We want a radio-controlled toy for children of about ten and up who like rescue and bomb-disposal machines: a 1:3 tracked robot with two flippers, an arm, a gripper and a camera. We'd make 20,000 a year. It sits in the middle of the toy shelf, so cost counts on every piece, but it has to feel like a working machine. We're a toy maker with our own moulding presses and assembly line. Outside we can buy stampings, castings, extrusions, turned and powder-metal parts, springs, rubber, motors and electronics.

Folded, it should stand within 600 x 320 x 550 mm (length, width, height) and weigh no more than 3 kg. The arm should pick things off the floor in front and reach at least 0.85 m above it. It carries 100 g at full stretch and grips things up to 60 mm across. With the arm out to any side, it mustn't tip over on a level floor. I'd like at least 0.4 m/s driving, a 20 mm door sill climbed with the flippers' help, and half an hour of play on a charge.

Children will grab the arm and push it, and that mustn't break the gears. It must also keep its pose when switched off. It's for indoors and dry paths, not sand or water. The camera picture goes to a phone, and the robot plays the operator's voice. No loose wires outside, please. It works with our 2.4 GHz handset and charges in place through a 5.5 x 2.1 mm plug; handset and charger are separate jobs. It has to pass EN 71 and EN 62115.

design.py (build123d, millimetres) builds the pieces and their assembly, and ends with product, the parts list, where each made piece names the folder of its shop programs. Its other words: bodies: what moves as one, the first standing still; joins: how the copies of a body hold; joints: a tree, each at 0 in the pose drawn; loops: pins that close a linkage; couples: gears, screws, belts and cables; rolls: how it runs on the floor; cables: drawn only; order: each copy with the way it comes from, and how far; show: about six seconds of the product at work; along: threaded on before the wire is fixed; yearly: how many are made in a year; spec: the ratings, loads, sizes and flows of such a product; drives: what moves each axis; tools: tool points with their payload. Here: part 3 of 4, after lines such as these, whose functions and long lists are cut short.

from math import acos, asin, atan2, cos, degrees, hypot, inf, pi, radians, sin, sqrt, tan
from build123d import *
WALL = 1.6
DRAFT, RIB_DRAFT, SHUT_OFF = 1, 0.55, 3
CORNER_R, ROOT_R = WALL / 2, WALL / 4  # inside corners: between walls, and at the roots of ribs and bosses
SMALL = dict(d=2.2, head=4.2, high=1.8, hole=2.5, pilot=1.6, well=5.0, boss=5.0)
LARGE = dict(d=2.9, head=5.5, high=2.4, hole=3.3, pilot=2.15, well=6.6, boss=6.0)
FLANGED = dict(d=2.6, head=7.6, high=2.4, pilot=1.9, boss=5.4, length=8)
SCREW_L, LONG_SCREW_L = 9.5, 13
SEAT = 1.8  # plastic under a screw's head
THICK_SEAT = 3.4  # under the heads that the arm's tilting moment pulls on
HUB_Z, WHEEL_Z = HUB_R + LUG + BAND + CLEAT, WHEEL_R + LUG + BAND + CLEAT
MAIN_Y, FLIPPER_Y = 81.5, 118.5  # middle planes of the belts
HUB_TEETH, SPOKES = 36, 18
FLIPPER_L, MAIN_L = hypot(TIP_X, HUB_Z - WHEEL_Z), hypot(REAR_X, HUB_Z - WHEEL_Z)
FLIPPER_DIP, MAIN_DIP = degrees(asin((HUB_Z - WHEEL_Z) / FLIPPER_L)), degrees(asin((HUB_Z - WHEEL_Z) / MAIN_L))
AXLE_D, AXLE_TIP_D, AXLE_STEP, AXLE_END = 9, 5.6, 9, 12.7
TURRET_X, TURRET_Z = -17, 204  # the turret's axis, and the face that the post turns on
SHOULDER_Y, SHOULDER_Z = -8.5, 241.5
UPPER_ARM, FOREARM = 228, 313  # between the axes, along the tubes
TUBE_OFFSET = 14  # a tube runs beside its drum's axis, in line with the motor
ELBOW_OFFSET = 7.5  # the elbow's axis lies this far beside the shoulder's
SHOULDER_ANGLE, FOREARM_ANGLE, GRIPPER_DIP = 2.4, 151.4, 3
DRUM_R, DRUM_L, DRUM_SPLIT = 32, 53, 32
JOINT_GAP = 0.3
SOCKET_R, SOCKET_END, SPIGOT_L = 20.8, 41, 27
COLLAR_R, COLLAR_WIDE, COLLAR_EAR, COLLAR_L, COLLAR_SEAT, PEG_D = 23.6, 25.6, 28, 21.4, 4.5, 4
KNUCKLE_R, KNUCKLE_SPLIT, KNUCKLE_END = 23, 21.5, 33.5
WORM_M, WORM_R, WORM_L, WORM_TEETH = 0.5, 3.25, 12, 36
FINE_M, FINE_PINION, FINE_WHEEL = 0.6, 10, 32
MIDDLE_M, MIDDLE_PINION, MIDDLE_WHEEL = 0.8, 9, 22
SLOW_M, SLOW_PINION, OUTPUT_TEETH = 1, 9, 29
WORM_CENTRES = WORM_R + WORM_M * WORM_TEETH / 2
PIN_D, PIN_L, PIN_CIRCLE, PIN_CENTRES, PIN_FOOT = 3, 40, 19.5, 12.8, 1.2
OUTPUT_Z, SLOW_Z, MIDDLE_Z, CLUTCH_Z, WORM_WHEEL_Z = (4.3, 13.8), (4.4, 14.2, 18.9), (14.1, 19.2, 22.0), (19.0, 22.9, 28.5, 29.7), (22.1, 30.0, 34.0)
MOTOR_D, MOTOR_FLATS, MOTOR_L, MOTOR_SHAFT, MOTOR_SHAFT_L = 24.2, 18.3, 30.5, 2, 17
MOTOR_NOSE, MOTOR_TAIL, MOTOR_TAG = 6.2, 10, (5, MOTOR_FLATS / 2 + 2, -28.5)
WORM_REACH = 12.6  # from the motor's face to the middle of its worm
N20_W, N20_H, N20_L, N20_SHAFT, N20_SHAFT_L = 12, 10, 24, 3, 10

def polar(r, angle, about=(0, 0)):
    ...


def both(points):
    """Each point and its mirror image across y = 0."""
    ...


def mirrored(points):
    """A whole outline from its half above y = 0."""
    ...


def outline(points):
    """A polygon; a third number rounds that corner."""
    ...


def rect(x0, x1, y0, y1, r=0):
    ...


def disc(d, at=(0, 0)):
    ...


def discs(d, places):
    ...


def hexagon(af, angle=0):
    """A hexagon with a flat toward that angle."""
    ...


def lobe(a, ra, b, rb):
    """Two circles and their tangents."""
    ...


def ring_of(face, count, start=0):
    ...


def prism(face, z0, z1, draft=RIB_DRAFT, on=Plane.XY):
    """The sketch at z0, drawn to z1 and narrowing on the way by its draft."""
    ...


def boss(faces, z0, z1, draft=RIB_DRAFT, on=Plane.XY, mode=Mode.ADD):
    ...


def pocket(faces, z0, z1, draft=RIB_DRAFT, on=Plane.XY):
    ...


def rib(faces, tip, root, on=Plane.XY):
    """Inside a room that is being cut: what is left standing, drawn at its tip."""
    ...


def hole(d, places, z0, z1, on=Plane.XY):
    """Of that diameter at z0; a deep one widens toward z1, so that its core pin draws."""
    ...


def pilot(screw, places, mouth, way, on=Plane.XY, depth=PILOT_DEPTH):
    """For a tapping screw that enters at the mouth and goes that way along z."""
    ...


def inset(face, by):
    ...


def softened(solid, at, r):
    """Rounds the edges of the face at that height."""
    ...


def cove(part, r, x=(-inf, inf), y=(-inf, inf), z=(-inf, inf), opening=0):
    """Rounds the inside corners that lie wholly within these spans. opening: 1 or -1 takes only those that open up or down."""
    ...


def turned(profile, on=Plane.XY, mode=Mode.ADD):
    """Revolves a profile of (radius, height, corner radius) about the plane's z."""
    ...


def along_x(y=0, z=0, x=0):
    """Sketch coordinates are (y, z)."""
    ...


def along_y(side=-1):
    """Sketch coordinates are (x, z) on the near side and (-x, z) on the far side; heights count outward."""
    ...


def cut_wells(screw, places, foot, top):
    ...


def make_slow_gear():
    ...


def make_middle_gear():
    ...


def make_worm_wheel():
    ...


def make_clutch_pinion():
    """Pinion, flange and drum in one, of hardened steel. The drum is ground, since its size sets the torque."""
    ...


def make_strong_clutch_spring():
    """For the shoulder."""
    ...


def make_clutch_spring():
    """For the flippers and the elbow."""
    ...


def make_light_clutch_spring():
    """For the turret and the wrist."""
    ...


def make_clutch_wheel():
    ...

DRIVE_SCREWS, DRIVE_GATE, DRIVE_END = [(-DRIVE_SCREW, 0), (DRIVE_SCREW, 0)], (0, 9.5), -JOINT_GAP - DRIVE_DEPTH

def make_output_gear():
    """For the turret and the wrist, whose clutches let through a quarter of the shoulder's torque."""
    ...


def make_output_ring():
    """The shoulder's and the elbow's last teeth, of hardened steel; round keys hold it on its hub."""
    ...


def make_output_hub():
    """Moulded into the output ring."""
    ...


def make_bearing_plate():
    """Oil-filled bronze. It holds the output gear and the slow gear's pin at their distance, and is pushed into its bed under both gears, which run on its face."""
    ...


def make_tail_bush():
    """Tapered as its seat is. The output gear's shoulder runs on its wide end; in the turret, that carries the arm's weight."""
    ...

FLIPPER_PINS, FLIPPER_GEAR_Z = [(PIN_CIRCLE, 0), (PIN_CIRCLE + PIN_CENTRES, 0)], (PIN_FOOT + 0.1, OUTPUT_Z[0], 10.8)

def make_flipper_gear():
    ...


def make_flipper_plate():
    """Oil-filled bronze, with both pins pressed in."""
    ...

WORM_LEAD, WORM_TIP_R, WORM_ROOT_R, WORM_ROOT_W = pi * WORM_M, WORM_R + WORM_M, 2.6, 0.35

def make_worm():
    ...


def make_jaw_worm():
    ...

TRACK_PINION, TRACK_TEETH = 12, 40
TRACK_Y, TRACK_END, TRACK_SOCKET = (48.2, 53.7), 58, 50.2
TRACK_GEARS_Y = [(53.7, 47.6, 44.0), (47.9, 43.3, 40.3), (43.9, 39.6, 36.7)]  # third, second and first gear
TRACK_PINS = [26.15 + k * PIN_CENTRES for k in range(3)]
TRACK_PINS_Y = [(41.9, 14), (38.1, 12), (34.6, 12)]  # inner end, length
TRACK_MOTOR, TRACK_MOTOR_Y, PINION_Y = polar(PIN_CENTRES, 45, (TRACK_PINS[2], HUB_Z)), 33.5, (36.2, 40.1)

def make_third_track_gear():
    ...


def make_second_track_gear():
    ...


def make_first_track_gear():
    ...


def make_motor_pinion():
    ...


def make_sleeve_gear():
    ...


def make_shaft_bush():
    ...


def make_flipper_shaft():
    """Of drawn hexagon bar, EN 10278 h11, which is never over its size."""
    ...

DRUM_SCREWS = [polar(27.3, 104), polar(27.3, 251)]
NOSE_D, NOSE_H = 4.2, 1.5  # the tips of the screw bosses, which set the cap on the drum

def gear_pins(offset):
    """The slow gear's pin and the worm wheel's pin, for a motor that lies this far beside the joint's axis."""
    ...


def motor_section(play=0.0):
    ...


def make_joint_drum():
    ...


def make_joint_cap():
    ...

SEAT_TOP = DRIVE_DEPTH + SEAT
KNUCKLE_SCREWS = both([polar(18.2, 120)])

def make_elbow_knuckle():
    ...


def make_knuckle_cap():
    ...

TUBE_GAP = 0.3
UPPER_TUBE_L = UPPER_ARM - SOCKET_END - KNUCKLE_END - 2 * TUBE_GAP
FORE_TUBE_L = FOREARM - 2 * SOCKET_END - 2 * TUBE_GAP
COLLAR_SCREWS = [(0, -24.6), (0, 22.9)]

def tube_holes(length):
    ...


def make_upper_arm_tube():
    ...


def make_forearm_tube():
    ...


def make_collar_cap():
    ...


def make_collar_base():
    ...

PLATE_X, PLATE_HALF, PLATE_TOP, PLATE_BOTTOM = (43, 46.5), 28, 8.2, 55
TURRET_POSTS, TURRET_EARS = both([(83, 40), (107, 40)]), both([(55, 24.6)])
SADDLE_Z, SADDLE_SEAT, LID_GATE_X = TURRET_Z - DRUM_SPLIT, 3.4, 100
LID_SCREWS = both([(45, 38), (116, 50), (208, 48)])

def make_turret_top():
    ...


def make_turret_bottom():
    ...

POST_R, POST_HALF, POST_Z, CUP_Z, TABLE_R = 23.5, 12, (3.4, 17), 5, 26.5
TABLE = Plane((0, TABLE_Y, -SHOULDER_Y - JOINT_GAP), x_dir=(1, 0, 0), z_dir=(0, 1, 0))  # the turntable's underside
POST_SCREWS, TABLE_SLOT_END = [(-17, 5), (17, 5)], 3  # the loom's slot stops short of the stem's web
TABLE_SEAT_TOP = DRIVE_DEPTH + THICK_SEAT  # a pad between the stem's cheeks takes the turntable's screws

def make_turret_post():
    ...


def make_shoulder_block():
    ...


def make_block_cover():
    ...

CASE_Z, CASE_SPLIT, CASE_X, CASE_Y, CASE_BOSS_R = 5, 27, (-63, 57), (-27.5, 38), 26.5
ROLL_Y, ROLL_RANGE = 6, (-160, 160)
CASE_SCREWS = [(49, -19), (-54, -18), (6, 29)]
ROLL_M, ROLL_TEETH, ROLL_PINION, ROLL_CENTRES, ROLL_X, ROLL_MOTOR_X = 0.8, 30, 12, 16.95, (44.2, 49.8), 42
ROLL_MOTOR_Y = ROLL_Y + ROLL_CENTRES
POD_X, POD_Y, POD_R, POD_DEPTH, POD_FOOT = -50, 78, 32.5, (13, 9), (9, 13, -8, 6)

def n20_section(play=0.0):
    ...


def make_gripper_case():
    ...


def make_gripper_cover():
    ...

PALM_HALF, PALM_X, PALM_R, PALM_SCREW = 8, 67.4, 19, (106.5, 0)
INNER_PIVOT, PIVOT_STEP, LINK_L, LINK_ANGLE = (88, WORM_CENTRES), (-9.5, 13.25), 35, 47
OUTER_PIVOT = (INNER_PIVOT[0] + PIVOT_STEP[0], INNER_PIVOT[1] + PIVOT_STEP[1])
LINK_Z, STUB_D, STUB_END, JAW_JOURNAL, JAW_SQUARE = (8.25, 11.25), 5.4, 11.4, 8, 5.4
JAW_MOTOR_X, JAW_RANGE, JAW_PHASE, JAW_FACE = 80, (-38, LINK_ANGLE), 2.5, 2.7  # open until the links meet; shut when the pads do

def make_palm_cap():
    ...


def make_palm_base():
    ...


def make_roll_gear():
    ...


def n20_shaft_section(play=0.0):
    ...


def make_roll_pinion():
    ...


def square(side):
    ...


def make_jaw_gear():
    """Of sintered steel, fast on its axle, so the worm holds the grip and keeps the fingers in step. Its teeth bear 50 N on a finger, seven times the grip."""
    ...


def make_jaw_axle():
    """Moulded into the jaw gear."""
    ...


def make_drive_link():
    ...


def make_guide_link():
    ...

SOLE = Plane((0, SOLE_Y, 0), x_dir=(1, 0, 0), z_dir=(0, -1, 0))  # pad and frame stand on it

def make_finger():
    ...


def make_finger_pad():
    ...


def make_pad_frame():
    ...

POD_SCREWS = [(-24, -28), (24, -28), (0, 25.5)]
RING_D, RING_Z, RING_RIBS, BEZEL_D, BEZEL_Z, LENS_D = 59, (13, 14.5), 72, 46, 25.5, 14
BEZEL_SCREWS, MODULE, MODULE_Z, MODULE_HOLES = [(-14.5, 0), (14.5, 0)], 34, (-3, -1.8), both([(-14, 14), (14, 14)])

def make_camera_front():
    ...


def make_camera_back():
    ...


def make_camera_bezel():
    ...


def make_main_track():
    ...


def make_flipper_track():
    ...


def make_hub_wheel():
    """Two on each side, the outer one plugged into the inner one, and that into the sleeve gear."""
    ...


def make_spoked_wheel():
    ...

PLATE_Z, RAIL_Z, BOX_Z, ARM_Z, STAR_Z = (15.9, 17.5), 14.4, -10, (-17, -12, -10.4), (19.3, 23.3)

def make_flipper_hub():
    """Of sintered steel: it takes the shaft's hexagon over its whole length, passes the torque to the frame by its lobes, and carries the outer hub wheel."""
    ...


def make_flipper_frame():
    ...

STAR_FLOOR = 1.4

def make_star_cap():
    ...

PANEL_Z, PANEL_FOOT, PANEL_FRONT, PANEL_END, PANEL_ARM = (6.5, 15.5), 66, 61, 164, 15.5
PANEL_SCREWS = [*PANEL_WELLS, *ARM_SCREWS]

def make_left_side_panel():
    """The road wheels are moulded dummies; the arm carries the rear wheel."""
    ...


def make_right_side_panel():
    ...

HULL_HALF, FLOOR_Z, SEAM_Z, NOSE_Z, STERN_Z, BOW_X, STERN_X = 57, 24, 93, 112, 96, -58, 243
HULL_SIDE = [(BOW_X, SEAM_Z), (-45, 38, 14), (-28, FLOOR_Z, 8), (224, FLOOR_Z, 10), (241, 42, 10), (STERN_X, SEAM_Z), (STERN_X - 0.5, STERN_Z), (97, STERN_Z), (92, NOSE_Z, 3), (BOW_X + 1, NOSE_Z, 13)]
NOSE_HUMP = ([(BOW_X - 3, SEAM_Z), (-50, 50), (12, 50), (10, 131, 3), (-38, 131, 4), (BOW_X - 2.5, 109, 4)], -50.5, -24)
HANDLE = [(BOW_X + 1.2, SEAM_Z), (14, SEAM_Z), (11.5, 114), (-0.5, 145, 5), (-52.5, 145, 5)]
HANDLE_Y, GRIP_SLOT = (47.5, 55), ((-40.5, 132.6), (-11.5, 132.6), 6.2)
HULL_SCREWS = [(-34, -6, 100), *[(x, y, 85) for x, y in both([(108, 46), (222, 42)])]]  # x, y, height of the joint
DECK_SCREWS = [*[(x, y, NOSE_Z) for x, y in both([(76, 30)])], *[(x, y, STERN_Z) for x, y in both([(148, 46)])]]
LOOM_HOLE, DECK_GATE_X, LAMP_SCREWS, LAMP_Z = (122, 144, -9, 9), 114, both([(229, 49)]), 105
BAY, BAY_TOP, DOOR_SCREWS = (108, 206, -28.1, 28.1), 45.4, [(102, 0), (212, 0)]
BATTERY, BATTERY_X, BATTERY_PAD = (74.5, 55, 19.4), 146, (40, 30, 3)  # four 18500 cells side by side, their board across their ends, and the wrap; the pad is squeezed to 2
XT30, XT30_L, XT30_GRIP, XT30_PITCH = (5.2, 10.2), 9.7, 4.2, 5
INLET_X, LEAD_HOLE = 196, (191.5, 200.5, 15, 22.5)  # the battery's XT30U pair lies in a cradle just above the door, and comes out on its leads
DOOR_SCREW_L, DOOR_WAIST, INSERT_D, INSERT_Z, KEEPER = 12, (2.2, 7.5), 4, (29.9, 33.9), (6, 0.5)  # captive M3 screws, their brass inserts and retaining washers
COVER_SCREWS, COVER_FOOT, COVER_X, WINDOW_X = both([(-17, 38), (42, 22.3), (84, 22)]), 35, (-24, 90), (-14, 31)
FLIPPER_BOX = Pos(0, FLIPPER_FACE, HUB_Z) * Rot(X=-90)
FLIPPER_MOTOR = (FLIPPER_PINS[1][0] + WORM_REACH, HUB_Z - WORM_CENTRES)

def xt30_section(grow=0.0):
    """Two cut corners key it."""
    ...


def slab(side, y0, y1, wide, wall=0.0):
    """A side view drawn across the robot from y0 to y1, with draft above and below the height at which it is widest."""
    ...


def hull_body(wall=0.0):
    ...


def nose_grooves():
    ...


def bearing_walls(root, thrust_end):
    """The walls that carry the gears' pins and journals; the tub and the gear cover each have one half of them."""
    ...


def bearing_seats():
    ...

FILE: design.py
def track_motor_cradles(root, short=0):
    """short: how far they end before the motor's axis; the tub's do, so that the motor can be slid aslant into mesh."""
    x, z = TRACK_MOTOR
    with BuildPart(mode=Mode.PRIVATE) as cradles:
        boss([rect(x - 14.5, x + 14.5, side * y, side * (y + 1.2)) for side in (-1, 1) for y in (16, 27)], z - short, root, -RIB_DRAFT)
        pocket(Pos(x, z) * motor_section(0.03), -40, 40, 0, along_y())
    add(cradles.part)


def side_window(y0, y1, play=0.0):
    return prism(rect(WINDOW_X[0] + play, WINDOW_X[1] - play, y0, y1), HUB_Z, SEAM_Z, -SHUT_OFF)


def make_hull_tub():
    floor = FLOOR_Z + 1
    face, axis = FLIPPER_MOTOR
    in_wall = slab(HULL_SIDE, -HULL_HALF, HULL_HALF, SEAM_Z, WALL / 2)
    with BuildPart() as part:
        hull_body()
        nose_grooves()
        with BuildPart(mode=Mode.SUBTRACT):
            hull_body(WALL)
            rib(rect(BAY[0] - 1.4, BAY[1] + 1.4, BAY[2] - 1.4, BAY[3] + 1.4, 3), BAY_TOP + 1.4, FLOOR_Z)
        split(bisect_by=Plane.XY.offset(SEAM_Z), keep=Keep.BOTTOM)
        cove(part, CORNER_R)
        add([prism(rect(x - 0.6, x + 0.6, side * 50, side * 60), SEAM_Z - 12, FLOOR_Z, -RIB_DRAFT) & in_wall for x in (94, 150, 200) for side in (-1, 1)])
        bearing_walls(floor, 25.4)
        with BuildPart() as cradle:
            boss([rect(face + a, face + a + 1.2, -w, w) for a, w in ((-1.4, 6), (5, 16.5), (24, 16.5), (MOTOR_L + 0.2, 8))], axis + 3, floor, -RIB_DRAFT)
            pocket(motor_section(0.03), face - 0.05, face + MOTOR_L + 0.05, 0, along_x(0, axis))
            for d, x0, x1 in ((MOTOR_NOSE + 0.1, face - 3, face), (MOTOR_TAIL + 0.2, face + MOTOR_L, face + MOTOR_L + 3)):
                pocket(lobe((0, 0), d / 2, (0, 10), d / 2 + 0.2), x0, x1, 0, along_x(0, axis))
            pocket(rect(face, face + MOTOR_L, -MOTOR_D / 2 - 0.03, MOTOR_D / 2 + 0.03), axis, axis + 5, 0)
        track_motor_cradles(floor, 6)
        boss(discs(LARGE["boss"], COVER_SCREWS), COVER_FOOT, floor, -RIB_DRAFT)
        boss([lobe(at, INSERT_D, (at[0] + (5 if at[0] < BAY[0] else -5), 0), 2) for at in DOOR_SCREWS], INSERT_Z[1], floor, -RIB_DRAFT)
        add([prism(disc(LARGE["well"] + 2.6, (x, y)), top, FLOOR_Z, -RIB_DRAFT) & in_wall for x, y, top in HULL_SCREWS])
        cove(part, ROOT_R, x=(-40, inf), z=(FLOOR_Z + WALL, SEAM_Z))
        between = softened(prism(rect(-50, 50, -TRACK_Y[1] - 0.45, TRACK_Y[1] + 0.45), HUB_Z, FLOOR_Z + WALL), FLOOR_Z + WALL, CORNER_R)
        add((prism(rect(WINDOW_X[0] - 2, WINDOW_X[1] + 2, -60, 60), HUB_Z, FLOOR_Z, -RIB_DRAFT) & in_wall) - between)  # the walls are thicker under the windows
        add([side_window(side * 52, side * 62) for side in (-1, 1)], mode=Mode.SUBTRACT)
        bearing_seats()
        pilot(LARGE, COVER_SCREWS, COVER_FOOT, -1)
        add(softened(prism(rect(*BAY, 2), BAY_TOP, FLOOR_Z - 1, -RIB_DRAFT), BAY_TOP, CORNER_R), mode=Mode.SUBTRACT)
        hole(KEEPER[0] + 0.6, DOOR_SCREWS, FLOOR_Z - 1, FLOOR_Z + KEEPER[1] + 0.2)
        pocket(discs(3.3, DOOR_SCREWS), FLOOR_Z, INSERT_Z[0], 0)
        hole(INSERT_D, DOOR_SCREWS, INSERT_Z[0], INSERT_Z[1] + 1)
        half = (XT30_L + XT30_GRIP) / 2 + 0.1
        boss([rect(INLET_X - 7.5, BAY[1] + 0.5, -0.5, 0.5), rect(INLET_X - 0.5, INLET_X + 0.5, -half - 2.5, half + 2.5)], FLOOR_Z + 1, BAY_TOP + 0.5, -RIB_DRAFT)
        cove(part, ROOT_R, x=(INLET_X - 9, BAY[1] + 0.5), y=(-half - 4, half + 4), z=(FLOOR_Z, BAY_TOP))
        pocket(rect(INLET_X - XT30[1] / 2 - 0.1, INLET_X + XT30[1] / 2 + 0.1, -half, half), FLOOR_Z + XT30[0] + 0.1, FLOOR_Z, -RIB_DRAFT)
        pocket(rect(*LEAD_HOLE, 1), BAY_TOP - 1, BAY_TOP + 2, 0)
        for x, y, top in HULL_SCREWS:
            cut_wells(LARGE, [(x, y)], top, FLOOR_Z - 1)
        for side in (-1, 1):
            places = [(-side * x, z) for x, z in PANEL_SCREWS]
            boss(discs(LARGE["boss"] + 0.6, places), PANEL_FOOT, HULL_HALF - 1.5, -RIB_DRAFT, along_y(side))
            cove(part, CORNER_R, x=(WINDOW_X[1] + 5, inf), y=(side * (HULL_HALF - 1.2), side * PANEL_FOOT))
            pilot(LARGE, places, PANEL_FOOT, -1, along_y(side))
    return part.part


def make_gear_cover():
    roof = SEAM_Z - 1.4
    with BuildPart() as part:
        boss(rect(*COVER_X, -52.5, 52.5, 6), roof, SEAM_Z, 0)
        for side in (-1, 1):
            tongue = outline([(side * y, z) for y, z in ((TRACK_Y[1] + 0.45, HUB_Z), (HULL_HALF - 0.6, HUB_Z), (HULL_HALF, SEAM_Z), (52, SEAM_Z), (52, roof), (TRACK_Y[1] + 0.13, roof))])
            add(side_window(side * 40, side * 62, 0.1) & prism(tongue, -50, 50, 0, along_x()))
        bearing_walls(roof + 0.5, 36.5)
        boss(rect(35.4, 38.6, -30, 24), roof - 14, roof + 0.5, -RIB_DRAFT)  # carries the gears' thrust to the middle screws
        track_motor_cradles(roof + 0.5)
        boss(rect(FLIPPER_MOTOR[0] + 3, FLIPPER_MOTOR[0] + MOTOR_L, -0.6, 0.6), FLIPPER_MOTOR[1] + MOTOR_FLATS / 2 + 0.03, roof + 0.5, -RIB_DRAFT)
        boss(discs(LARGE["well"] + 2.4, COVER_SCREWS), COVER_FOOT, roof + 0.5, -RIB_DRAFT)
        cove(part, ROOT_R, z=(HUB_Z, roof))
        bearing_seats()
        cut_wells(LARGE, COVER_SCREWS, COVER_FOOT, SEAM_Z + 1)
    return part.part


def handle(side, wall=0.0):
    return slab(HANDLE, *sorted(side * y for y in (HANDLE_Y[0] - 0.6, HANDLE_Y[1] + 0.6)), SEAM_Z, wall)


def handle_cuts(side):
    """The hand slot and the channel round it, which a side core forms."""
    a, b, r = GRIP_SLOT
    flip = lambda points: [(-side * p[0], *p[1:]) for p in points]
    channel = outline(flip([(-51.3, 119, 1.2), (-48.3, 119, 1.2), (-48, 140.4, 6), (-4.5, 140.4, 6), (-0.5, 126, 1), (2.4, 126, 1), (-2.2, 143.3, 4), (-50.6, 143.3, 4)]))
    return [prism(lobe(*flip([a]), r, *flip([b]), r), HANDLE_Y[0] - 0.5, HULL_HALF + 30, -RIB_DRAFT, along_y(side)), prism(channel, HANDLE_Y[1] - 3.8, HULL_HALF + 30, 0, along_y(side))]


def make_hull_top():
    with BuildPart() as part:
        hull_body()
        nose_grooves()
        for side in (-1, 1):
            add(handle(side))
            add(slab([(170, STERN_Z - 1), (186, STERN_Z - 1), (180, NOSE_Z), (171, NOSE_Z)], *sorted((side * 52.2, side * 55)), STERN_Z))
            add(slab([(208, STERN_Z - 1), (222, STERN_Z - 1), (220, NOSE_Z), (209, NOSE_Z)], *sorted((side * 52.2, side * 55)), STERN_Z))
        add([slab([(x, STERN_Z - 1), (x + 2, STERN_Z - 1), (x + 1.7, NOSE_Z), (x + 0.3, NOSE_Z)], -53, 53, STERN_Z) for x in (172, 213)])
        boss([rect(x - 1.2, x + 1.2, y - 1.2, y + 1.2, 1) for x, y in ((-46, 34), (-46, 22), (-46, 12))], NOSE_Z + 1.5, NOSE_Z + 4)
        with BuildPart(mode=Mode.SUBTRACT):
            hull_body(WALL)
            under_slot = prism(outline([(-70, 80), (30, 80), (30, 124), (-46.7, 124), (-47, 117.4), (-70, 117.4)]), -70, 70, 0, along_y())
            for side in (-1, 1):
                add(handle(side, WALL) & under_slot)
            add(slab(HANDLE, -52, -40, SEAM_Z, WALL) & slab(NOSE_HUMP[0], -52, -40, SEAM_Z, WALL) & under_slot)
            rib(rect(-50, 0, -52, WALL + 0.5 - HANDLE_Y[0]), 124.2, 135)  # closes the hump behind the hand slot
        split(bisect_by=Plane.XY.offset(SEAM_Z), keep=Keep.TOP)
        cove(part, CORNER_R, z=(SEAM_Z, NOSE_Z - WALL), opening=-1)
        for way in (-1, 1):
            cove(part, ROOT_R, opening=way)
        for side in (-1, 1):
            add(handle_cuts(side), mode=Mode.SUBTRACT)
        for x, y, foot in HULL_SCREWS:
            boss(disc(LARGE["boss"], (x, y)), foot, (NOSE_Z if x < 0 else STERN_Z) - 1, -RIB_DRAFT)
        for x, y, top in DECK_SCREWS:
            boss(disc(LARGE["boss"], (x, y)), top - 10, top - 1, -RIB_DRAFT)
        cove(part, ROOT_R, z=(SEAM_Z, NOSE_Z - WALL), opening=-1)
        for x, y, foot in HULL_SCREWS:
            pilot(LARGE, [(x, y)], foot, 1)
        for x, y, top in DECK_SCREWS:
            pilot(LARGE, [(x, y)], top, -1)
        boss(discs(LARGE["boss"], LAMP_SCREWS), LAMP_Z, STERN_Z - 1, -RIB_DRAFT)
        pilot(LARGE, LAMP_SCREWS, LAMP_Z, -1)
        pocket(rect(DECK_GATE_X - 5, *LOOM_HOLE[1:], 4), STERN_Z - 3, STERN_Z + 1, 0)
    return part.part


LAMP_FOOT = 8.6


def lamp_recess(out=1):
    return prism(rect(-10.5, 10.5, -6.6, 4.4, 1.5), 20.2, 21 + out, 0, along_y())


def make_rear_lamp():
    """A dummy, about its screw; it looks along -y."""
    with BuildPart() as part:
        add(softened(prism(rect(-13, 13, -21, -8.4, 2.5), -LAMP_FOOT, 6.4, DRAFT), 6.4, 1.6))
        boss(rect(-5.2, 5.2, -10, 5, 1.5), -LAMP_FOOT, SEAT, DRAFT)
        pocket(rect(-11.4, 11.4, -18.8, -10, 1), -9, 4.8, DRAFT)
        pocket(rect(-3.5, 3.5, -7.5, 3.4, 1), -9, 0, DRAFT)
        add(lamp_recess(), mode=Mode.SUBTRACT)
        hole(LARGE["hole"], [(0, 0)], -1, SEAT + 1)
    return part.part


def make_battery_door():
    with BuildPart() as part:
        boss(rect(DOOR_SCREWS[0][0] - 5, DOOR_SCREWS[1][0] + 5, BAY[2] - 3, BAY[3] + 3, 5), FLOOR_Z, FLOOR_Z - SEAT, DRAFT)
        end = BATTERY_X + BATTERY[0] / 2 + 0.5
        boss(rect(end, end + 1.2, BAY[2] + 0.3, BAY[3] - 0.3), FLOOR_Z, FLOOR_Z + 3)
        hole(LARGE["hole"], DOOR_SCREWS, FLOOR_Z - 3, FLOOR_Z + 1)
    return part.part


# ---------------------------------------------------------------- deck box and lid, in the robot's coordinates

DECK_X, DECK_HALF, DECK_TOP, DECK_STEP = (35, 220), 59, 148.5, 130
LID_X, LID_HALF, LID_Z, SADDLE_END, SADDLE_HALF = (27, 226), 65, (147.5, 159), 108, (49, 60)
BOARD, BOARD_Z, BOARD_T = (60, 160, -40, 40), 121, 1.6
BOARD_SCREWS = both([(BOARD[0] + 4, BOARD[3] - 4), (BOARD[1] - 4, BOARD[3] - 4)])
SPEAKER, SPEAKER_D, SPEAKER_RIM = (194, 0), 36, 3
SPEAKER_SCREWS = both([(SPEAKER[0], SPEAKER_D / 2 + 2)])
RECESS, RECESS_Z, SWITCH = (146, 186, -26, 26), 152, (166, 0)
JACK, JACK_D, JACK_L = (166, 17), 8, 13  # the charging socket, 5.5 x 2.1
COLUMN_H = 12


def deck_floor(x):
    return DECK_STEP if x < 50 else STERN_Z if 102 < x < 165 else NOSE_Z


def deck_body(wall=0.0):
    side = outline([(20, DECK_TOP + 5), (20, DECK_STEP), (50.5, DECK_STEP), (54.5, NOSE_Z), (100, NOSE_Z), (102, STERN_Z, 3), (165, STERN_Z, 3), (166, NOSE_Z), (230, NOSE_Z), (230, DECK_TOP + 5)])
    plan = outline(mirrored([(DECK_X[1], DECK_HALF, 4), (DECK_X[0] + 7, DECK_HALF, 4), (DECK_X[0], DECK_HALF - 9, 4)]))
    add(prism(inset(side, wall), -70, 70, 0, along_y()) & prism(inset(plan, wall), DECK_TOP + wall, STERN_Z - 1, DRAFT))


def lid_outline(by=0.0):
    return inset(outline(mirrored([(LID_X[1], LID_HALF, 4), (LID_X[0] + 12, LID_HALF, 5), (LID_X[0], LID_HALF - 7, 5)])), by)

def make_deck_box():
    with BuildPart() as part:
        deck_body()
        boss(lid_outline(WALL + 0.3), DECK_TOP, DECK_TOP - WALL, 0)
        cove(part, CORNER_R)
        boss(discs(4.4, both([(x, DECK_HALF + 1.6) for x in (148, 176, 192)] + [(DECK_X[0] - 2.8, 42)])), DECK_TOP - 1, DECK_TOP - WALL - 2, 8)
        boss([rect(92, 106, side * (DECK_HALF - 1), side * (DECK_HALF + 3.4)) for side in (-1, 1)], DECK_TOP - 1, DECK_TOP - 7, DRAFT)
        with BuildPart(mode=Mode.SUBTRACT):
            deck_body(WALL)
        for x, y in LID_SCREWS:
            boss(disc(LARGE["boss"], (x, y)), deck_floor(x) + COLUMN_H, deck_floor(x) + 1, -RIB_DRAFT)
        for x, y in BOARD_SCREWS:
            boss(disc(SMALL["boss"] - 0.4, (x, y)), BOARD_Z, deck_floor(x) + 1, -RIB_DRAFT)
        seat = NOSE_Z + WALL
        boss([disc(SPEAKER_D + 2.6, SPEAKER), *discs(FLANGED["boss"], SPEAKER_SCREWS)], seat - 0.5, seat + SPEAKER_RIM)
        boss(discs(FLANGED["boss"], SPEAKER_SCREWS), NOSE_Z + 0.5, NOSE_Z - 5)
        cove(part, CORNER_R, z=(STERN_Z, DECK_STEP + WALL))
        for x, y in LID_SCREWS:
            pilot(LARGE, [(x, y)], deck_floor(x) + COLUMN_H, -1)
        pilot(SMALL, BOARD_SCREWS, BOARD_Z, -1, depth=8.5)
        for x, y, foot in DECK_SCREWS:
            hole(LARGE["hole"], [(x, y)], foot - 1, foot + WALL + 1)
        pocket(rect(*LOOM_HOLE, 4), STERN_Z - 1, STERN_Z + 3, 0)
        hole(SPEAKER_D + 0.2, [SPEAKER], seat, seat + SPEAKER_RIM + 1)
        pilot(FLANGED, SPEAKER_SCREWS, seat + SPEAKER_RIM, -1)
        pocket([lobe((SPEAKER[0] + x, -y), 1, (SPEAKER[0] + x, y), 1) for x, y in ((-10, 8), (-5, 12), (0, 13), (5, 12), (10, 8))], NOSE_Z - 1, seat + 1, 0)
    return part.part


def lid_notch():
    """For the turret's plate and barrel, and the loom."""
    return prism(outline(mirrored([(92, 17), (49, 17), (49, PLATE_HALF + 0.3), (LID_X[0] - 6, PLATE_HALF + 0.3)])), SADDLE_Z + 1, LID_Z[0] - 1, -SHUT_OFF)


def lid_body(wall=0.0):
    low, top = LID_Z
    add(prism(lid_outline(wall), low, top - wall, DRAFT) if wall else softened(prism(lid_outline(), low, top, DRAFT), top, 1.2))
    front = TURRET_X + PLATE_X[1] + 0.3
    across = outline(mirrored([(low + 3, SADDLE_HALF[1]), (top + 2, SADDLE_HALF[1] - 0.3), (SADDLE_Z, SADDLE_HALF[0], 2)]))
    plan = outline(mirrored([(SADDLE_END, 64), (front + 9, 64), (front, 54)]))
    add(prism(inset(across, wall), 0, 150, 0, Plane((0, 0, 0), x_dir=(0, 0, 1), z_dir=(1, 0, 0))) & prism(inset(plan, wall), top - 3, SADDLE_Z + 1, DRAFT))


def make_deck_lid():
    top = LID_Z[1]
    posts = [(x + TURRET_X, y) for x, y in TURRET_POSTS]
    wells = [((x, y), deck_floor(x) + COLUMN_H, SADDLE_Z if x < SADDLE_END else top) for x, y in LID_SCREWS]
    with BuildPart() as part:
        lid_body()
        cove(part, ROOT_R)
        boss(rect(SADDLE_END + 14, LID_X[1] - 9, -42, 42, 5), top - 0.5, top + 0.8, 20)
        boss(discs(4.4, both([(x, SADDLE_HALF[1] - 0.5) for x in (42, 72, 102)])), top - 0.5, top + 4.4)
        boss(discs(4.4, both([(x, SADDLE_HALF[0] + 3.5) for x in (35, 70, 97)])), top + 6.5, SADDLE_Z - 1.5)
        with BuildPart(mode=Mode.SUBTRACT):
            lid_body(WALL)
            rib(inset(rect(*RECESS, 4), -WALL), RECESS_Z - WALL, top + 1)
        pocket(rect(*RECESS, 4), RECESS_Z, top + 2, -RIB_DRAFT)
        for at, foot, face in wells:
            boss(disc(LARGE["well"] + 2.4, at), foot, face - 1, -RIB_DRAFT)
        boss(discs(LARGE["boss"] + 0.6, posts), SADDLE_Z - SADDLE_SEAT, SADDLE_Z - 1, -RIB_DRAFT)
        cove(part, CORNER_R, z=(RECESS_Z, top - WALL))
        cove(part, CORNER_R, x=(LID_X[0], SADDLE_END - 1), y=(-SADDLE_HALF[0], SADDLE_HALF[0]), z=(SADDLE_Z - WALL, SADDLE_Z - WALL))
        pocket(rect(SWITCH[0] - 9.55, SWITCH[0] + 9.55, SWITCH[1] - 6.4, SWITCH[1] + 6.4), RECESS_Z - 3, RECESS_Z + 1, 0)
        hole(JACK_D + 0.2, [JACK], RECESS_Z - 3, RECESS_Z + 1)
        for at, foot, face in wells:
            cut_wells(LARGE, [at], foot, face + 2)
        hole(LARGE["hole"], posts, SADDLE_Z - SADDLE_SEAT - 0.5, SADDLE_Z + 0.5)
        add(lid_notch(), mode=Mode.SUBTRACT)
    return part.part


# ---------------------------------------------------------------- main board and bought parts

BOARD_MIDDLE, BOARD_CORNER = ((BOARD[0] + BOARD[1]) / 2, 0), 3
PLUGS = {"turret": (-37, -33), "shoulder": (-21, -33), "elbow": (-5, -33), "left track": (11.5, -33), "battery": (34, -33), "switch": (44, -24), "charger": (10, -7), "camera": (-42, 0),
         "wrist": (-37, 33), "wrist roll": (-21, 33), "jaws": (-5, 33), "flippers": (16, 33), "right track": (32, 33), "speaker": (44, 25)}  # from the board's middle
N20_TAG, SPEAKER_TAG, SWITCH_TAG = (2.4, -N20_L - 1.5), (12.5, 5, 7.5), (3.5, -17.1)


def make_main_board():
    with BuildPart() as part:
        boss(Pos(-BOARD_MIDDLE[0], 0) * rect(*BOARD, BOARD_CORNER), 0, BOARD_T, 0)
        hole(SMALL["hole"], [(x - BOARD_MIDDLE[0], y) for x, y in BOARD_SCREWS], -1, BOARD_T + 1)
    return part.part


def screw(d, length, head, point):
    """A screw with a cross recess, from the head's profile."""
    top = head[-1][1]
    with BuildPart() as part:
        turned([(0, -length), (point[0], -length), (d / 2, point[1] - length), (d / 2, 0), *head, (0, top)])
        pocket(ring_of(rect(-0.46 * d, 0.46 * d, -0.11 * d, 0.11 * d), 4)[:2], top + 0.1, top - 0.45 * d, 0)
    return part.part


def pan_head(d, high):
    return [(d / 2, 0), (d / 2, 0.55 * high), (d / 3, high)]


def make_small_screw():
    return screw(SMALL["d"], SCREW_L, pan_head(SMALL["head"], SMALL["high"]), (0.2, 1.76))


def make_large_screw(length=SCREW_L):
    return screw(LARGE["d"], length, pan_head(LARGE["head"], LARGE["high"]), (0.3, 2.32))


def make_flanged_screw():
    rim = FLANGED["head"] / 2
    return screw(FLANGED["d"], FLANGED["length"], [(rim, 0), (rim, 0.6), (2.7, 0.8), (2.6, 1.6), (1.6, FLANGED["high"])], (0.8, 1))


def make_shaft_screw():
    return screw(3, 10, pan_head(5.6, 2.4), (1.15, 0.36))


def make_door_screw():
    waist, length = DOOR_WAIST[0] / 2, DOOR_WAIST[1]
    with BuildPart() as part:
        add(screw(3, DOOR_SCREW_L, pan_head(5.6, 2.4), (1.15, 0.36)))
        turned([(waist, 0), (2, 0), (2, -length), (waist, -length)], mode=Mode.SUBTRACT)
    return part.part


def sleeve(outer, inner, length):
    with BuildPart() as part:
        boss(disc(outer), 0, length, 0)
        pocket(disc(inner), 0, length, 0)
    return part.part


def make_retaining_washer():
    return sleeve(KEEPER[0], DOOR_WAIST[0] + 0.1, KEEPER[1])


def make_door_insert():
    return sleeve(INSERT_D, 3, INSERT_Z[0] - INSERT_Z[1])


def make_charging_socket():
    with BuildPart() as part:
        turned([(0, -JACK_L), (3.25, -JACK_L), (3.25, -8), (JACK_D / 2, -8), (JACK_D / 2, 0), (5, 0), (5, 2), (2.85, 2), (2.85, -7.9), (1, -7.9), (1, 0, 0.8), (0, 0)])
    return part.part


def make_socket_nut():
    with BuildPart() as part:
        boss(hexagon(13, 90), 0, 4, 0)
        turned([(0, 0), (6.5, 0), (7.9, 0.8), (7.9, 3.2), (6.5, 4), (0, 4)], mode=Mode.INTERSECT)
        pocket(disc(JACK_D), 0, 4, 0)
    return part.part


def make_pin(length):
    r = PIN_D / 2
    with BuildPart() as part:
        turned([(0, 0), (r - 0.3, 0), (r, 0.3), (r, length - 0.3), (r - 0.3, length), (0, length)])
    return part.part


def make_motor():
    with BuildPart() as part:
        boss(motor_section(), 0, -MOTOR_L, 0)
        boss(disc(MOTOR_NOSE), 0, 1.8, 0)
        boss(disc(MOTOR_TAIL), -MOTOR_L, -MOTOR_L - 1.8, 0)
        x, y, z = MOTOR_TAG
        boss([rect(side * x - 1, side * x + 1, y - 2.5, y) for side in (-1, 1)], z - 0.2, z + 0.2, 0)
        pocket(disc(MOTOR_SHAFT + 0.06), 2, -MOTOR_L, 0)
    return part.part


def make_motor_rotor():
    with BuildPart() as part:
        boss(disc(MOTOR_SHAFT), 0.1 - MOTOR_L, MOTOR_SHAFT_L, 0)
    return part.part


def make_gear_motor():
    with BuildPart() as part:
        boss(n20_section(), 0, -N20_L, 0)
        boss(disc(4), 0, 0.7, 0)
        boss([rect(-0.8, 0.8, side * N20_TAG[0] - 0.2, side * N20_TAG[0] + 0.2) for side in (-1, 1)], -N20_L, N20_TAG[1], 0)
        pocket(disc(N20_SHAFT + 0.06), 1, -8, 0)
    return part.part


def make_gear_motor_shaft():
    with BuildPart() as part:
        boss(disc(N20_SHAFT), -7.9, 1.9, 0)
        boss(n20_shaft_section(), 1.9, N20_SHAFT_L, 0)
    return part.part


def make_camera_module():
    with BuildPart() as part:
        boss(rect(-MODULE / 2, MODULE / 2, -MODULE / 2, MODULE / 2, 2), *MODULE_Z, 0)
        boss(square(16), MODULE_Z[1], 6, 0)
        turned([(0, 6), (LENS_D / 2, 6), (LENS_D / 2, 24), (4.6, 24), (4, 23), (0, 23.8)])
        boss(rect(-5, 5, -13, -8), MODULE_Z[0], MODULE_Z[0] - 3.5, 0)  # its socket
        hole(2, MODULE_HOLES, MODULE_Z[0] - 1, MODULE_Z[1] + 1)
    return part.part


def make_battery():
    with BuildPart() as part:
        boss(rect(-BATTERY[0] / 2, BATTERY[0] / 2, -BATTERY[1] / 2, BATTERY[1] / 2, 4), 0, BATTERY[2], 0)
    return part.part


def make_battery_pad():
    with BuildPart() as part:
        boss(rect(-BATTERY_PAD[0] / 2, BATTERY_PAD[0] / 2, -BATTERY_PAD[1] / 2, BATTERY_PAD[1] / 2), 0, -BATTERY_PAD[2], 0)
    return part.part


XT30_NOSE, XT30_CUP, XT30_CUPS = 5.8, 3.5, both([(0, XT30_PITCH / 2)])


def make_battery_socket():
    with BuildPart() as part:
        boss(xt30_section(), 0, XT30_L, 0)
        pocket(xt30_section(-0.7), -1, XT30_NOSE + 0.2, 0)
        boss(discs(2.6, XT30_CUPS), XT30_L, XT30_L + XT30_CUP, 0)
    return part.part


def make_battery_plug():
    with BuildPart() as part:
        boss(xt30_section(-0.69), 0, XT30_NOSE, 0)
        boss(xt30_section(), 0, -XT30_GRIP, 0)
        boss(discs(2.6, XT30_CUPS), -XT30_GRIP, -XT30_GRIP - XT30_CUP + 1, 0)
    return part.part


def make_speaker():
    r = SPEAKER_D / 2
    with BuildPart() as part:
        turned([(0, 4), (r - 2.5, 0), (r, 0), (r, SPEAKER_RIM), (r - 2.5, SPEAKER_RIM), (9, 8), (10, 8), (10, 13), (0, 13)])
        x, y, z = SPEAKER_TAG
        boss([rect(1 - x, -8, side * y - 1, side * y + 1) for side in (-1, 1)], 4, z, 0)
    return part.part


def make_switch():
    with BuildPart() as part:
        boss(rect(-10.5, 10.5, -7.5, 7.5), 0, 2, 0)
        boss(rect(-9.5, 9.5, -6.35, 6.35), 0, -11, 0)
        boss(outline([(-8.3, 2), (8.3, 2), (8.3, 5.1), (0, 3.1), (-8.3, 2.6)]), -5, 5, 0, along_y())
        boss([rect(side * SWITCH_TAG[0] - 0.4, side * SWITCH_TAG[0] + 0.4, -2.4, 2.4) for side in (-1, 1)], -11, SWITCH_TAG[1], 0)
    return part.part


# ---------------------------------------------------------------- where the pieces lie

SIDES = {"left": -1, "right": 1}
OVER = Rot(X=180)
FACING = Pos(Z=-JOINT_GAP) * Rot(Y=180)  # from a drum to the link that it drives, and back


def point(frame, *at):
    return [round(v, 3) for v in (frame * Pos(*at)).position]


def way(frame, *along):
    return [round(v, 6) for v in (frame * Pos(*along)).position - frame.position]


def heading(frame, other):
    """The direction of the other frame's x, seen in this one."""
    x, y, _ = way(frame.inverse() * other, 1, 0, 0)
    return degrees(atan2(y, x))


def meshed(phase, count, centre, mate_count, mate_centre):
    """How a gear's mate is turned so that a gap faces its tooth."""
    line = degrees(atan2(mate_centre[1] - centre[1], mate_centre[0] - centre[0]))
    return line + 180 + 180 / mate_count + (line - phase) * count / mate_count


def worm_turn(to_tooth):
    """How a worm is turned so that its groove faces +x at this distance from its end."""
    return Rot(Z=-360 * to_tooth / WORM_LEAD)


def screws(frame, places, z, over=False):
    return [frame * Pos(*at, z) * Rot(X=180 * over) for at in places]


WORLD = Location()
TURRET = Pos(TURRET_X, 0, TURRET_Z) * OVER
SHOULDER = Pos(TURRET_X, SHOULDER_Y, SHOULDER_Z) * Rot(X=90) * Rot(Z=SHOULDER_ANGLE)
POST = SHOULDER * Rot(Z=-SHOULDER_ANGLE) * FACING
KNUCKLE = SHOULDER * Pos(UPPER_ARM, ELBOW_OFFSET, DRUM_SPLIT + KNUCKLE_SPLIT) * Rot(Y=180)
ELBOW = KNUCKLE * FACING * Rot(Z=FOREARM_ANGLE - SHOULDER_ANGLE)
WRIST = ELBOW * Pos(FOREARM, 2 * TUBE_OFFSET, 0) * Rot(Z=180)
CASE = WRIST * Rot(Z=GRIPPER_DIP + 180 - FOREARM_ANGLE) * FACING
PALM_AT = CASE * Pos(0, ROLL_Y, CASE_SPLIT)
POD = CASE * Pos(POD_X, POD_Y, CASE_SPLIT) * Rot(Y=90)
DRUMS = [SHOULDER, ELBOW, WRIST]
TUBES = [drum * Pos(SOCKET_END + TUBE_GAP, TUBE_OFFSET, DRUM_SPLIT) for drum in DRUMS[:2]]
COLLARS = [at * Pos(x, 0, 0) for at, length in zip(TUBES, (UPPER_TUBE_L, FORE_TUBE_L)) for x in tube_holes(length)]
COLLARS[1] *= Rot(Y=180)  # screwed from the far side, since the forearm stands in the driver's way
COLLARS[3] *= Rot(Z=180)  # at the wrist its ear points down
FLANGES = [POST * TABLE.location, POST, KNUCKLE, CASE]

# Running gear, left then right: x and y lie in the side view, z runs outward
AXLES = [Pos(Z=HUB_Z) * along_y(side).location for side in SIDES.values()]
FLIPPERS = [at * Rot(Z=90 - side * (90 + FLIPPER_DIP)) for at, side in zip(AXLES, SIDES.values())]
TRACKS = [at * Rot(Z=90 + side * (90 + MAIN_DIP)) for at, side in zip(AXLES, SIDES.values())]
HUB_PHASE = 180 / HUB_TEETH
HUBS = [at * Rot(Z=HUB_PHASE) for at in AXLES]
IDLERS = [*[at * Pos(MAIN_L, 0, MAIN_Y) for at in TRACKS], *[at * Pos(FLIPPER_L, 0, FLIPPER_Y) for at in FLIPPERS]]


def track_train(axle, side):
    """The places of one track's third, second and first gear and of its motor pinion, and the motor's."""
    centres = [(0, 0), *[(-side * x, 0) for x in TRACK_PINS], (-side * TRACK_MOTOR[0], TRACK_MOTOR[1] - HUB_Z)]
    pairs, phase, places = [(TRACK_TEETH, TRACK_PINION), *[(FINE_WHEEL, FINE_PINION)] * 3], HUB_PHASE, []
    for (wheel, pinion), a, b, z in zip(pairs, centres, centres[1:], [*[y[0] for y in TRACK_GEARS_Y], PINION_Y[1]]):
        phase = meshed(phase, wheel, a, pinion, b)
        places.append(axle * Pos(*b, z) * Rot(Z=phase) * OVER)
    return [*places, axle * Pos(*centres[-1], TRACK_MOTOR_Y)]


TRACK_TRAINS = [track_train(at, side) for at, side in zip(AXLES, SIDES.values())]
TRACK_PIN_PLACES = [[at * Pos(-side * x, 0, y) for at, side in zip(AXLES, SIDES.values())] for x, (y, _) in zip(TRACK_PINS, TRACK_PINS_Y)]


def slow_train(box, pins, output, roll=0):
    """The places of one slow axis's gears, worm and motor."""
    a, b = pins
    slow = meshed(heading(box, output), OUTPUT_TEETH, (0, 0), SLOW_PINION, a)
    middle = meshed(slow, MIDDLE_WHEEL, a, MIDDLE_PINION, b)
    clutch = meshed(middle, FINE_WHEEL, b, FINE_PINION, a)
    wheel = meshed(clutch, FINE_WHEEL, a, FINE_PINION, b)
    on = lambda pin, z, phase: box * Pos(*pin, z) * Rot(Z=phase)
    motor = box * Plane((b[0] + WORM_REACH, b[1] + WORM_CENTRES, DRUM_SPLIT), x_dir=(0, -1, 0), z_dir=(-1, 0, 0)).location
    return {"box": box, "plate": box * Rot(Z=degrees(atan2(a[1], a[0]))), "pins": [on(pin, PIN_FOOT, 0) for pin in pins], "Output gear": output, "Slow gear": on(a, SLOW_Z[0], slow), "Middle gear": on(b, MIDDLE_Z[0], middle),
            "Clutch": on(a, CLUTCH_Z[1], clutch), "Worm wheel": on(b, WORM_WHEEL_Z[0], wheel), "Motor": motor * Rot(Z=roll),
            "Worm": motor * Pos(Z=WORM_REACH - WORM_L / 2) * worm_turn(WORM_L / 2 - (WORM_CENTRES - WORM_R) * radians(90 - wheel))}


TRAINS = {"flippers": slow_train(FLIPPER_BOX, FLIPPER_PINS, FLIPPER_BOX * Rot(Z=heading(FLIPPER_BOX, FLIPPERS[0])), -90),
          "turret": slow_train(TURRET, gear_pins(0), FLANGES[0] * FACING),
          **{name: slow_train(drum, gear_pins(TUBE_OFFSET), link * FACING) for name, drum, link in zip(("shoulder", "elbow", "wrist"), DRUMS, FLANGES[1:])}}
MOTORS = [*[train["Motor"] for train in TRAINS.values()], *[train[-1] for train in TRACK_TRAINS]]


def in_trains(piece, *axes):
    return [TRAINS[axis][piece] for axis in axes or TRAINS]


ARM_AXES = "turret", "shoulder", "elbow", "wrist"


# Gripper: upper jaw, then lower jaw; far links, then near links
ROLL_MOTOR, JAW_MOTOR = CASE * along_x(ROLL_MOTOR_Y, CASE_SPLIT, ROLL_MOTOR_X).location, PALM_AT * along_x(0, 0, JAW_MOTOR_X).location
ROLL_TURN = Rot(Z=meshed(0, ROLL_TEETH, (0, 0), ROLL_PINION, (1, 0)))
JAW_WORM_AT = INNER_PIVOT[0] - WORM_L / 2 - JAW_MOTOR_X
JAW_WORM = JAW_MOTOR * Pos(Z=JAW_WORM_AT) * worm_turn(WORM_L / 2 + (WORM_CENTRES - WORM_R) * radians(LINK_ANGLE + JAW_PHASE - 270))
JAW_GEARS, GUIDES = ([PALM_AT * Pos(x, side * y) * Rot(Z=side * LINK_ANGLE) for side in (1, -1)] for x, y in (INNER_PIVOT, OUTER_PIVOT))
FINGERS = [PALM_AT * half * Pos(*polar(LINK_L, LINK_ANGLE, INNER_PIVOT)) for half in (WORLD, OVER)]


def both_faces(frames, z, x=0):
    return [at * face * Pos(x, 0, z) for at in frames for face in (WORLD, OVER)]


PANELS = [along_y(side).location for side in SIDES.values()]
LAMPS = [Pos(x, y, LAMP_Z) * Rot(Z=180 * (y > 0)) for x, y in LAMP_SCREWS]
SPEAKER_AT, SWITCH_AT, BATTERY_AT = Pos(*SPEAKER, NOSE_Z + WALL), Pos(*SWITCH, RECESS_Z), Pos(BATTERY_X, 0, FLOOR_Z)
INLET_AT = Plane((INLET_X, (XT30_GRIP - XT30_L) / 2, FLOOR_Z + XT30[0] / 2), x_dir=(0, 0, 1), z_dir=(0, 1, 0)).location
JACK_AT = Pos(*JACK, RECESS_Z)
NOSE_SEAT = NOSE_H + SEAT

if __name__ == "__main__":
    small, large, flanged, hub_wheel, spoked_wheel = make_small_screw(), make_large_screw(), make_flanged_screw(), make_hub_wheel(), make_spoked_wheel()
    copies = lambda piece, places: [at * piece for at in places]
    assembly = Compound(children=[
        WORLD * make_hull_tub(),  # Hull tub-1
        WORLD * make_gear_cover(),  # Gear cover-1
        WORLD * make_hull_top(),  # Hull top-1
        WORLD * make_battery_door(),  # Battery door-1
        WORLD * make_deck_box(),  # Deck box-1
        WORLD * make_deck_lid(),  # Deck lid-1
        *copies(make_rear_lamp(), LAMPS),  # Rear lamp
        PANELS[0] * Pos(Z=MAIN_Y) * make_left_side_panel(),  # Left side panel-1
        PANELS[1] * Pos(Z=MAIN_Y) * make_right_side_panel(),  # Right side panel-1
        *copies(make_main_track(), [at * Pos(Z=MAIN_Y) for at in TRACKS]),  # Main track
        *copies(make_flipper_track(), [at * Pos(Z=FLIPPER_Y) for at in FLIPPERS]),  # Flipper track
        *copies(hub_wheel, [at * Pos(Z=y) for y in (MAIN_Y, FLIPPER_Y) for at in HUBS]),  # Hub wheel
        *copies(spoked_wheel, IDLERS),  # Spoked wheel
        *copies(make_flipper_frame(), [at * Pos(Z=FLIPPER_Y) for at in FLIPPERS]),  # Flipper frame
        *copies(make_flipper_hub(), [at * Pos(Z=FLIPPER_Y) for at in FLIPPERS]),  # Flipper hub
        *copies(make_star_cap(), [at * Pos(Z=FLIPPER_Y + STAR_Z[0]) for at in FLIPPERS]),  # Star cap
        FLIPPERS[0] * Rot(Z=90) * make_flipper_shaft(),  # Flipper shaft-1
        *copies(make_shaft_bush(), FLIPPERS),  # Shaft bush
        *copies(make_sleeve_gear(), HUBS),  # Sleeve gear
        *copies(make_third_track_gear(), [train[0] for train in TRACK_TRAINS]),  # Third track gear
        *copies(make_second_track_gear(), [train[1] for train in TRACK_TRAINS]),  # Second track gear
        *copies(make_first_track_gear(), [train[2] for train in TRACK_TRAINS]),  # First track gear
        *copies(make_motor_pinion(), [train[3] for train in TRACK_TRAINS]),  # Motor pinion
        *copies(make_pin(TRACK_PINS_Y[0][1]), TRACK_PIN_PLACES[0]),  # Third gear pin
        *copies(make_pin(TRACK_PINS_Y[1][1]), TRACK_PIN_PLACES[1] + TRACK_PIN_PLACES[2]),  # Short gear pin
        *copies(make_motor(), MOTORS),  # Motor
        *copies(make_motor_rotor(), MOTORS),  # Motor rotor
        *copies(make_worm(), in_trains("Worm")),  # Worm
        *copies(make_worm_wheel(), in_trains("Worm wheel")),  # Worm wheel
        *copies(make_clutch_wheel(), in_trains("Clutch")),  # Clutch wheel
        *copies(make_clutch_pinion(), in_trains("Clutch")),  # Clutch pinion
        *copies(make_clutch_spring(), in_trains("Clutch", "flippers", "elbow")),  # Clutch spring
        TRAINS["shoulder"]["Clutch"] * make_strong_clutch_spring(),  # Strong clutch spring-1
        *copies(make_light_clutch_spring(), in_trains("Clutch", "turret", "wrist")),  # Light clutch spring
        *copies(make_middle_gear(), in_trains("Middle gear")),  # Middle gear
        *copies(make_slow_gear(), in_trains("Slow gear")),  # Slow gear
        *copies(make_output_gear(), in_trains("Output gear", "turret", "wrist")),  # Output gear
        *copies(make_output_ring(), in_trains("Output gear", "shoulder", "elbow")),  # Output ring
        *copies(make_output_hub(), in_trains("Output gear", "shoulder", "elbow")),  # Output hub
        *copies(make_bearing_plate(), in_trains("plate", *ARM_AXES)),  # Bearing plate
        *copies(make_tail_bush(), in_trains("box", *ARM_AXES)),  # Tail bush
        TRAINS["flippers"]["Output gear"] * make_flipper_gear(),  # Flipper gear-1
        FLIPPER_BOX * make_flipper_plate(),  # Flipper plate-1
        *copies(make_pin(PIN_L), [at for pins in in_trains("pins") for at in pins]),  # Gear pin
        TURRET * make_turret_top(),  # Turret top-1
        TURRET * make_turret_bottom(),  # Turret bottom-1
        POST * make_turret_post(),  # Turret post-1
        POST * make_shoulder_block(),  # Shoulder block-1
        POST * make_block_cover(),  # Block cover-1
        *copies(make_joint_drum(), DRUMS),  # Joint drum
        *copies(make_joint_cap(), DRUMS),  # Joint cap
        TUBES[0] * make_upper_arm_tube(),  # Upper arm tube-1
        TUBES[1] * make_forearm_tube(),  # Forearm tube-1
        *copies(make_collar_cap(), COLLARS),  # Collar cap
        *copies(make_collar_base(), [at * Rot(Y=180) for at in COLLARS]),  # Collar base
        KNUCKLE * make_elbow_knuckle(),  # Elbow knuckle-1
        KNUCKLE * make_knuckle_cap(),  # Knuckle cap-1
        CASE * make_gripper_case(),  # Gripper case-1
        CASE * make_gripper_cover(),  # Gripper cover-1
        ROLL_MOTOR * make_gear_motor(),  # Roll motor-1
        ROLL_MOTOR * ROLL_TURN * make_gear_motor_shaft(),  # Roll motor shaft-1
        JAW_MOTOR * make_gear_motor(),  # Grip motor-1
        JAW_MOTOR * make_gear_motor_shaft(),  # Grip motor shaft-1
        ROLL_MOTOR * ROLL_TURN * Pos(Z=ROLL_X[0] - ROLL_MOTOR_X) * make_roll_pinion(),  # Roll pinion-1
        PALM_AT * along_x(x=ROLL_X[0]).location * make_roll_gear(),  # Roll gear-1
        PALM_AT * make_palm_base(),  # Palm base-1
        PALM_AT * OVER * make_palm_cap(),  # Palm cap-1
        JAW_WORM * make_jaw_worm(),  # Jaw worm-1
        *copies(make_jaw_gear(), JAW_GEARS),  # Jaw gear
        *copies(make_jaw_axle(), JAW_GEARS),  # Jaw axle
        *copies(make_drive_link(), both_faces(JAW_GEARS, LINK_Z[0])),  # Drive link
        *copies(make_guide_link(), both_faces(GUIDES, LINK_Z[0])),  # Guide link
        *copies(make_finger(), FINGERS),  # Finger
        *copies(make_finger_pad(), [at * SOLE.location for at in FINGERS]),  # Finger pad
        *copies(make_pad_frame(), [at * SOLE.location for at in FINGERS]),  # Pad frame
        POD * make_camera_front(),  # Camera front-1
        POD * make_camera_back(),  # Camera back-1
        POD * make_camera_bezel(),  # Camera bezel-1
        POD * make_camera_module(),  # Camera module-1
        Pos(*BOARD_MIDDLE, BOARD_Z) * make_main_board(),  # Main board-1
        BATTERY_AT * make_battery(),  # Battery-1
        Pos(BATTERY_X, 0, BAY_TOP) * make_battery_pad(),  # Battery pad-1
        JACK_AT * make_charging_socket(),  # Charging socket-1
        JACK_AT * Pos(Z=-WALL) * OVER * make_socket_nut(),  # Socket nut-1
        INLET_AT * make_battery_socket(),  # Battery socket-1
        INLET_AT * make_battery_plug(),  # Battery plug-1
        SPEAKER_AT * make_speaker(),  # Speaker-1
        SWITCH_AT * make_switch(),  # Main switch-1
        *copies(large, screws(WORLD, COVER_SCREWS, COVER_FOOT + SEAT)),  # Gear cover screw
        *copies(large, [Pos(x, y, z - SEAT) * OVER for x, y, z in HULL_SCREWS]),  # Hull screw
        *copies(make_door_screw(), screws(WORLD, DOOR_SCREWS, FLOOR_Z - SEAT, True)),  # Door screw
        *copies(make_retaining_washer(), screws(WORLD, DOOR_SCREWS, FLOOR_Z)),  # Retaining washer
        *copies(make_door_insert(), screws(WORLD, DOOR_SCREWS, INSERT_Z[1])),  # Door insert
        *copies(large, [Pos(x, y, z + WALL) for x, y, z in DECK_SCREWS]),  # Deck screw
        *copies(large, [Pos(x, y, deck_floor(x) + COLUMN_H + SEAT) for x, y in LID_SCREWS]),  # Lid screw
        *copies(large, screws(WORLD, LAMP_SCREWS, LAMP_Z + SEAT)),  # Lamp screw
        *copies(large, [at * Pos(-side * x, z, PANEL_FOOT + SEAT) for at, side in zip(PANELS, SIDES.values()) for x, z in PANEL_SCREWS]),  # Panel screw
        *copies(large, screws(TURRET, TURRET_POSTS, DRUM_SPLIT + SADDLE_SEAT)),  # Turret screw
        *copies(make_large_screw(LONG_SCREW_L), [at for k, flange in enumerate(FLANGES) for at in screws(flange, DRIVE_SCREWS, SEAT_TOP if k else TABLE_SEAT_TOP)]),  # Flange screw
        *copies(small, [at for box in (TURRET, *DRUMS) for at in screws(box, DRUM_SCREWS, DRUM_SPLIT + NOSE_SEAT)]),  # Drum screw
        *copies(small, screws(TURRET, TURRET_EARS, DRUM_SPLIT + THICK_SEAT)),  # Barrel screw
        *copies(small, screws(POST, POST_SCREWS, POST_Z[1] + WALL + SEAT)),  # Block screw

        *copies(small, screws(KNUCKLE, KNUCKLE_SCREWS, KNUCKLE_SPLIT + NOSE_SEAT)),  # Knuckle screw
        *copies(small, [at for collar in COLLARS for at in screws(collar, COLLAR_SCREWS, COLLAR_SEAT)]),  # Collar screw
        *copies(small, screws(CASE, CASE_SCREWS, CASE_SPLIT + NOSE_SEAT)),  # Case screw
        *copies(small, screws(POD, POD_SCREWS, -NOSE_SEAT, True)),  # Camera screw
        *copies(small, screws(POD, BEZEL_SCREWS, RING_Z[1] - SEAT, True)),  # Bezel screw
        *copies(small, screws(WORLD, BOARD_SCREWS, BOARD_Z + BOARD_T)),  # Board screw
        *copies(flanged, screws(WORLD, SPEAKER_SCREWS, NOSE_Z + WALL + SPEAKER_RIM)),  # Speaker screw
        *copies(flanged, [at * Pos(Z=AXLE_END) for at in IDLERS]),  # Wheel screw
        PALM_AT * OVER * Pos(*PALM_SCREW, PALM_HALF) * flanged,  # Palm screw-1
        *copies(flanged, both_faces(JAW_GEARS, LINK_Z[1])),  # Link screw
        *copies(flanged, both_faces(GUIDES, STUB_END)),  # Guide screw
        *copies(flanged, both_faces(JAW_GEARS + GUIDES, STUB_END, LINK_L)),  # Finger screw
        *copies(make_shaft_screw(), [at * Pos(Z=FLIPPER_Y + STAR_Z[0] + STAR_FLOOR) for at in FLIPPERS]),  # Shaft screw
    ])


# ---------------------------------------------------------------- product

LIGHT, MID, DARK, BLACK, WHITE = "#d3d3d0 plastic", "#929496 plastic", "#5f686e plastic", "#17181a plastic", "#f1eee4 plastic"
ACETAL = "acetal (POM)"
MADE = [("ABS", LIGHT, "Deck box, Deck lid, Left side panel, Right side panel, Flipper frame, Turret top, Turret bottom, Turret post, Shoulder block, Block cover, Joint drum, Joint cap, "
                       "Upper arm tube, Forearm tube, Elbow knuckle, Knuckle cap, Camera front, Camera back"),
        ("ABS", DARK, "Hull tub, Gear cover, Hull top, Battery door, Rear lamp, Star cap"),
        ("PA6", DARK, "Hub wheel, Spoked wheel"),
        ("ABS", MID, "Collar cap, Collar base"),
        ("ABS", BLACK, "Gripper case, Gripper cover, Palm base, Palm cap, Finger, Pad frame, Camera bezel"),
        ("PA6", BLACK, "Drive link, Guide link"),
        ("PA6", WHITE, "Clutch wheel, Sleeve gear, Second track gear, Motor pinion, Roll gear"),
        ("PA6-GF30", BLACK, "Output gear, Output hub"),
        ("PBT-GF30", BLACK, "Jaw axle"),
        ("spring steel", "steel", "Strong clutch spring, Clutch spring, Light clutch spring"),
        ("alloy steel 42CrMo4", "steel", "Clutch pinion"),
        ("sintered steel", "steel", "Slow gear, Middle gear, Output ring, Flipper gear, Flipper hub, Jaw gear"),
        ("sintered bronze", "bronze", "Bearing plate, Flipper plate"),
        (ACETAL, WHITE, "Worm wheel, Third track gear, First track gear, Shaft bush, Tail bush, Roll pinion"),
        ("TPE", "#e0201c plastic", "Finger pad"),
        ("rubber EPDM", "#d6d4cf rubber", "Main track, Flipper track"),
        ("brass C360", "brass", "Worm, Jaw worm"),
        ("free-cutting steel 11SMnPb30", "zinc steel", "Flipper shaft"),
        ("FR4", "green", "Main board")]
CAN_MOTOR = "brushed DC motor size 280, 12 V 5 W, 9000 rpm at 5 mNm, knurled shaft, with suppression capacitor"
ROLL_GEAR_MOTOR = "N20 gear motor 12 V 0.6 W, 298:1, 33 rpm at 0.07 Nm, stall 0.22 Nm, with suppression capacitor"
GRIP_GEAR_MOTOR = "N20 gear motor 12 V 0.6 W, 50:1, 200 rpm at 0.02 Nm, stall 0.06 Nm, with suppression capacitor"
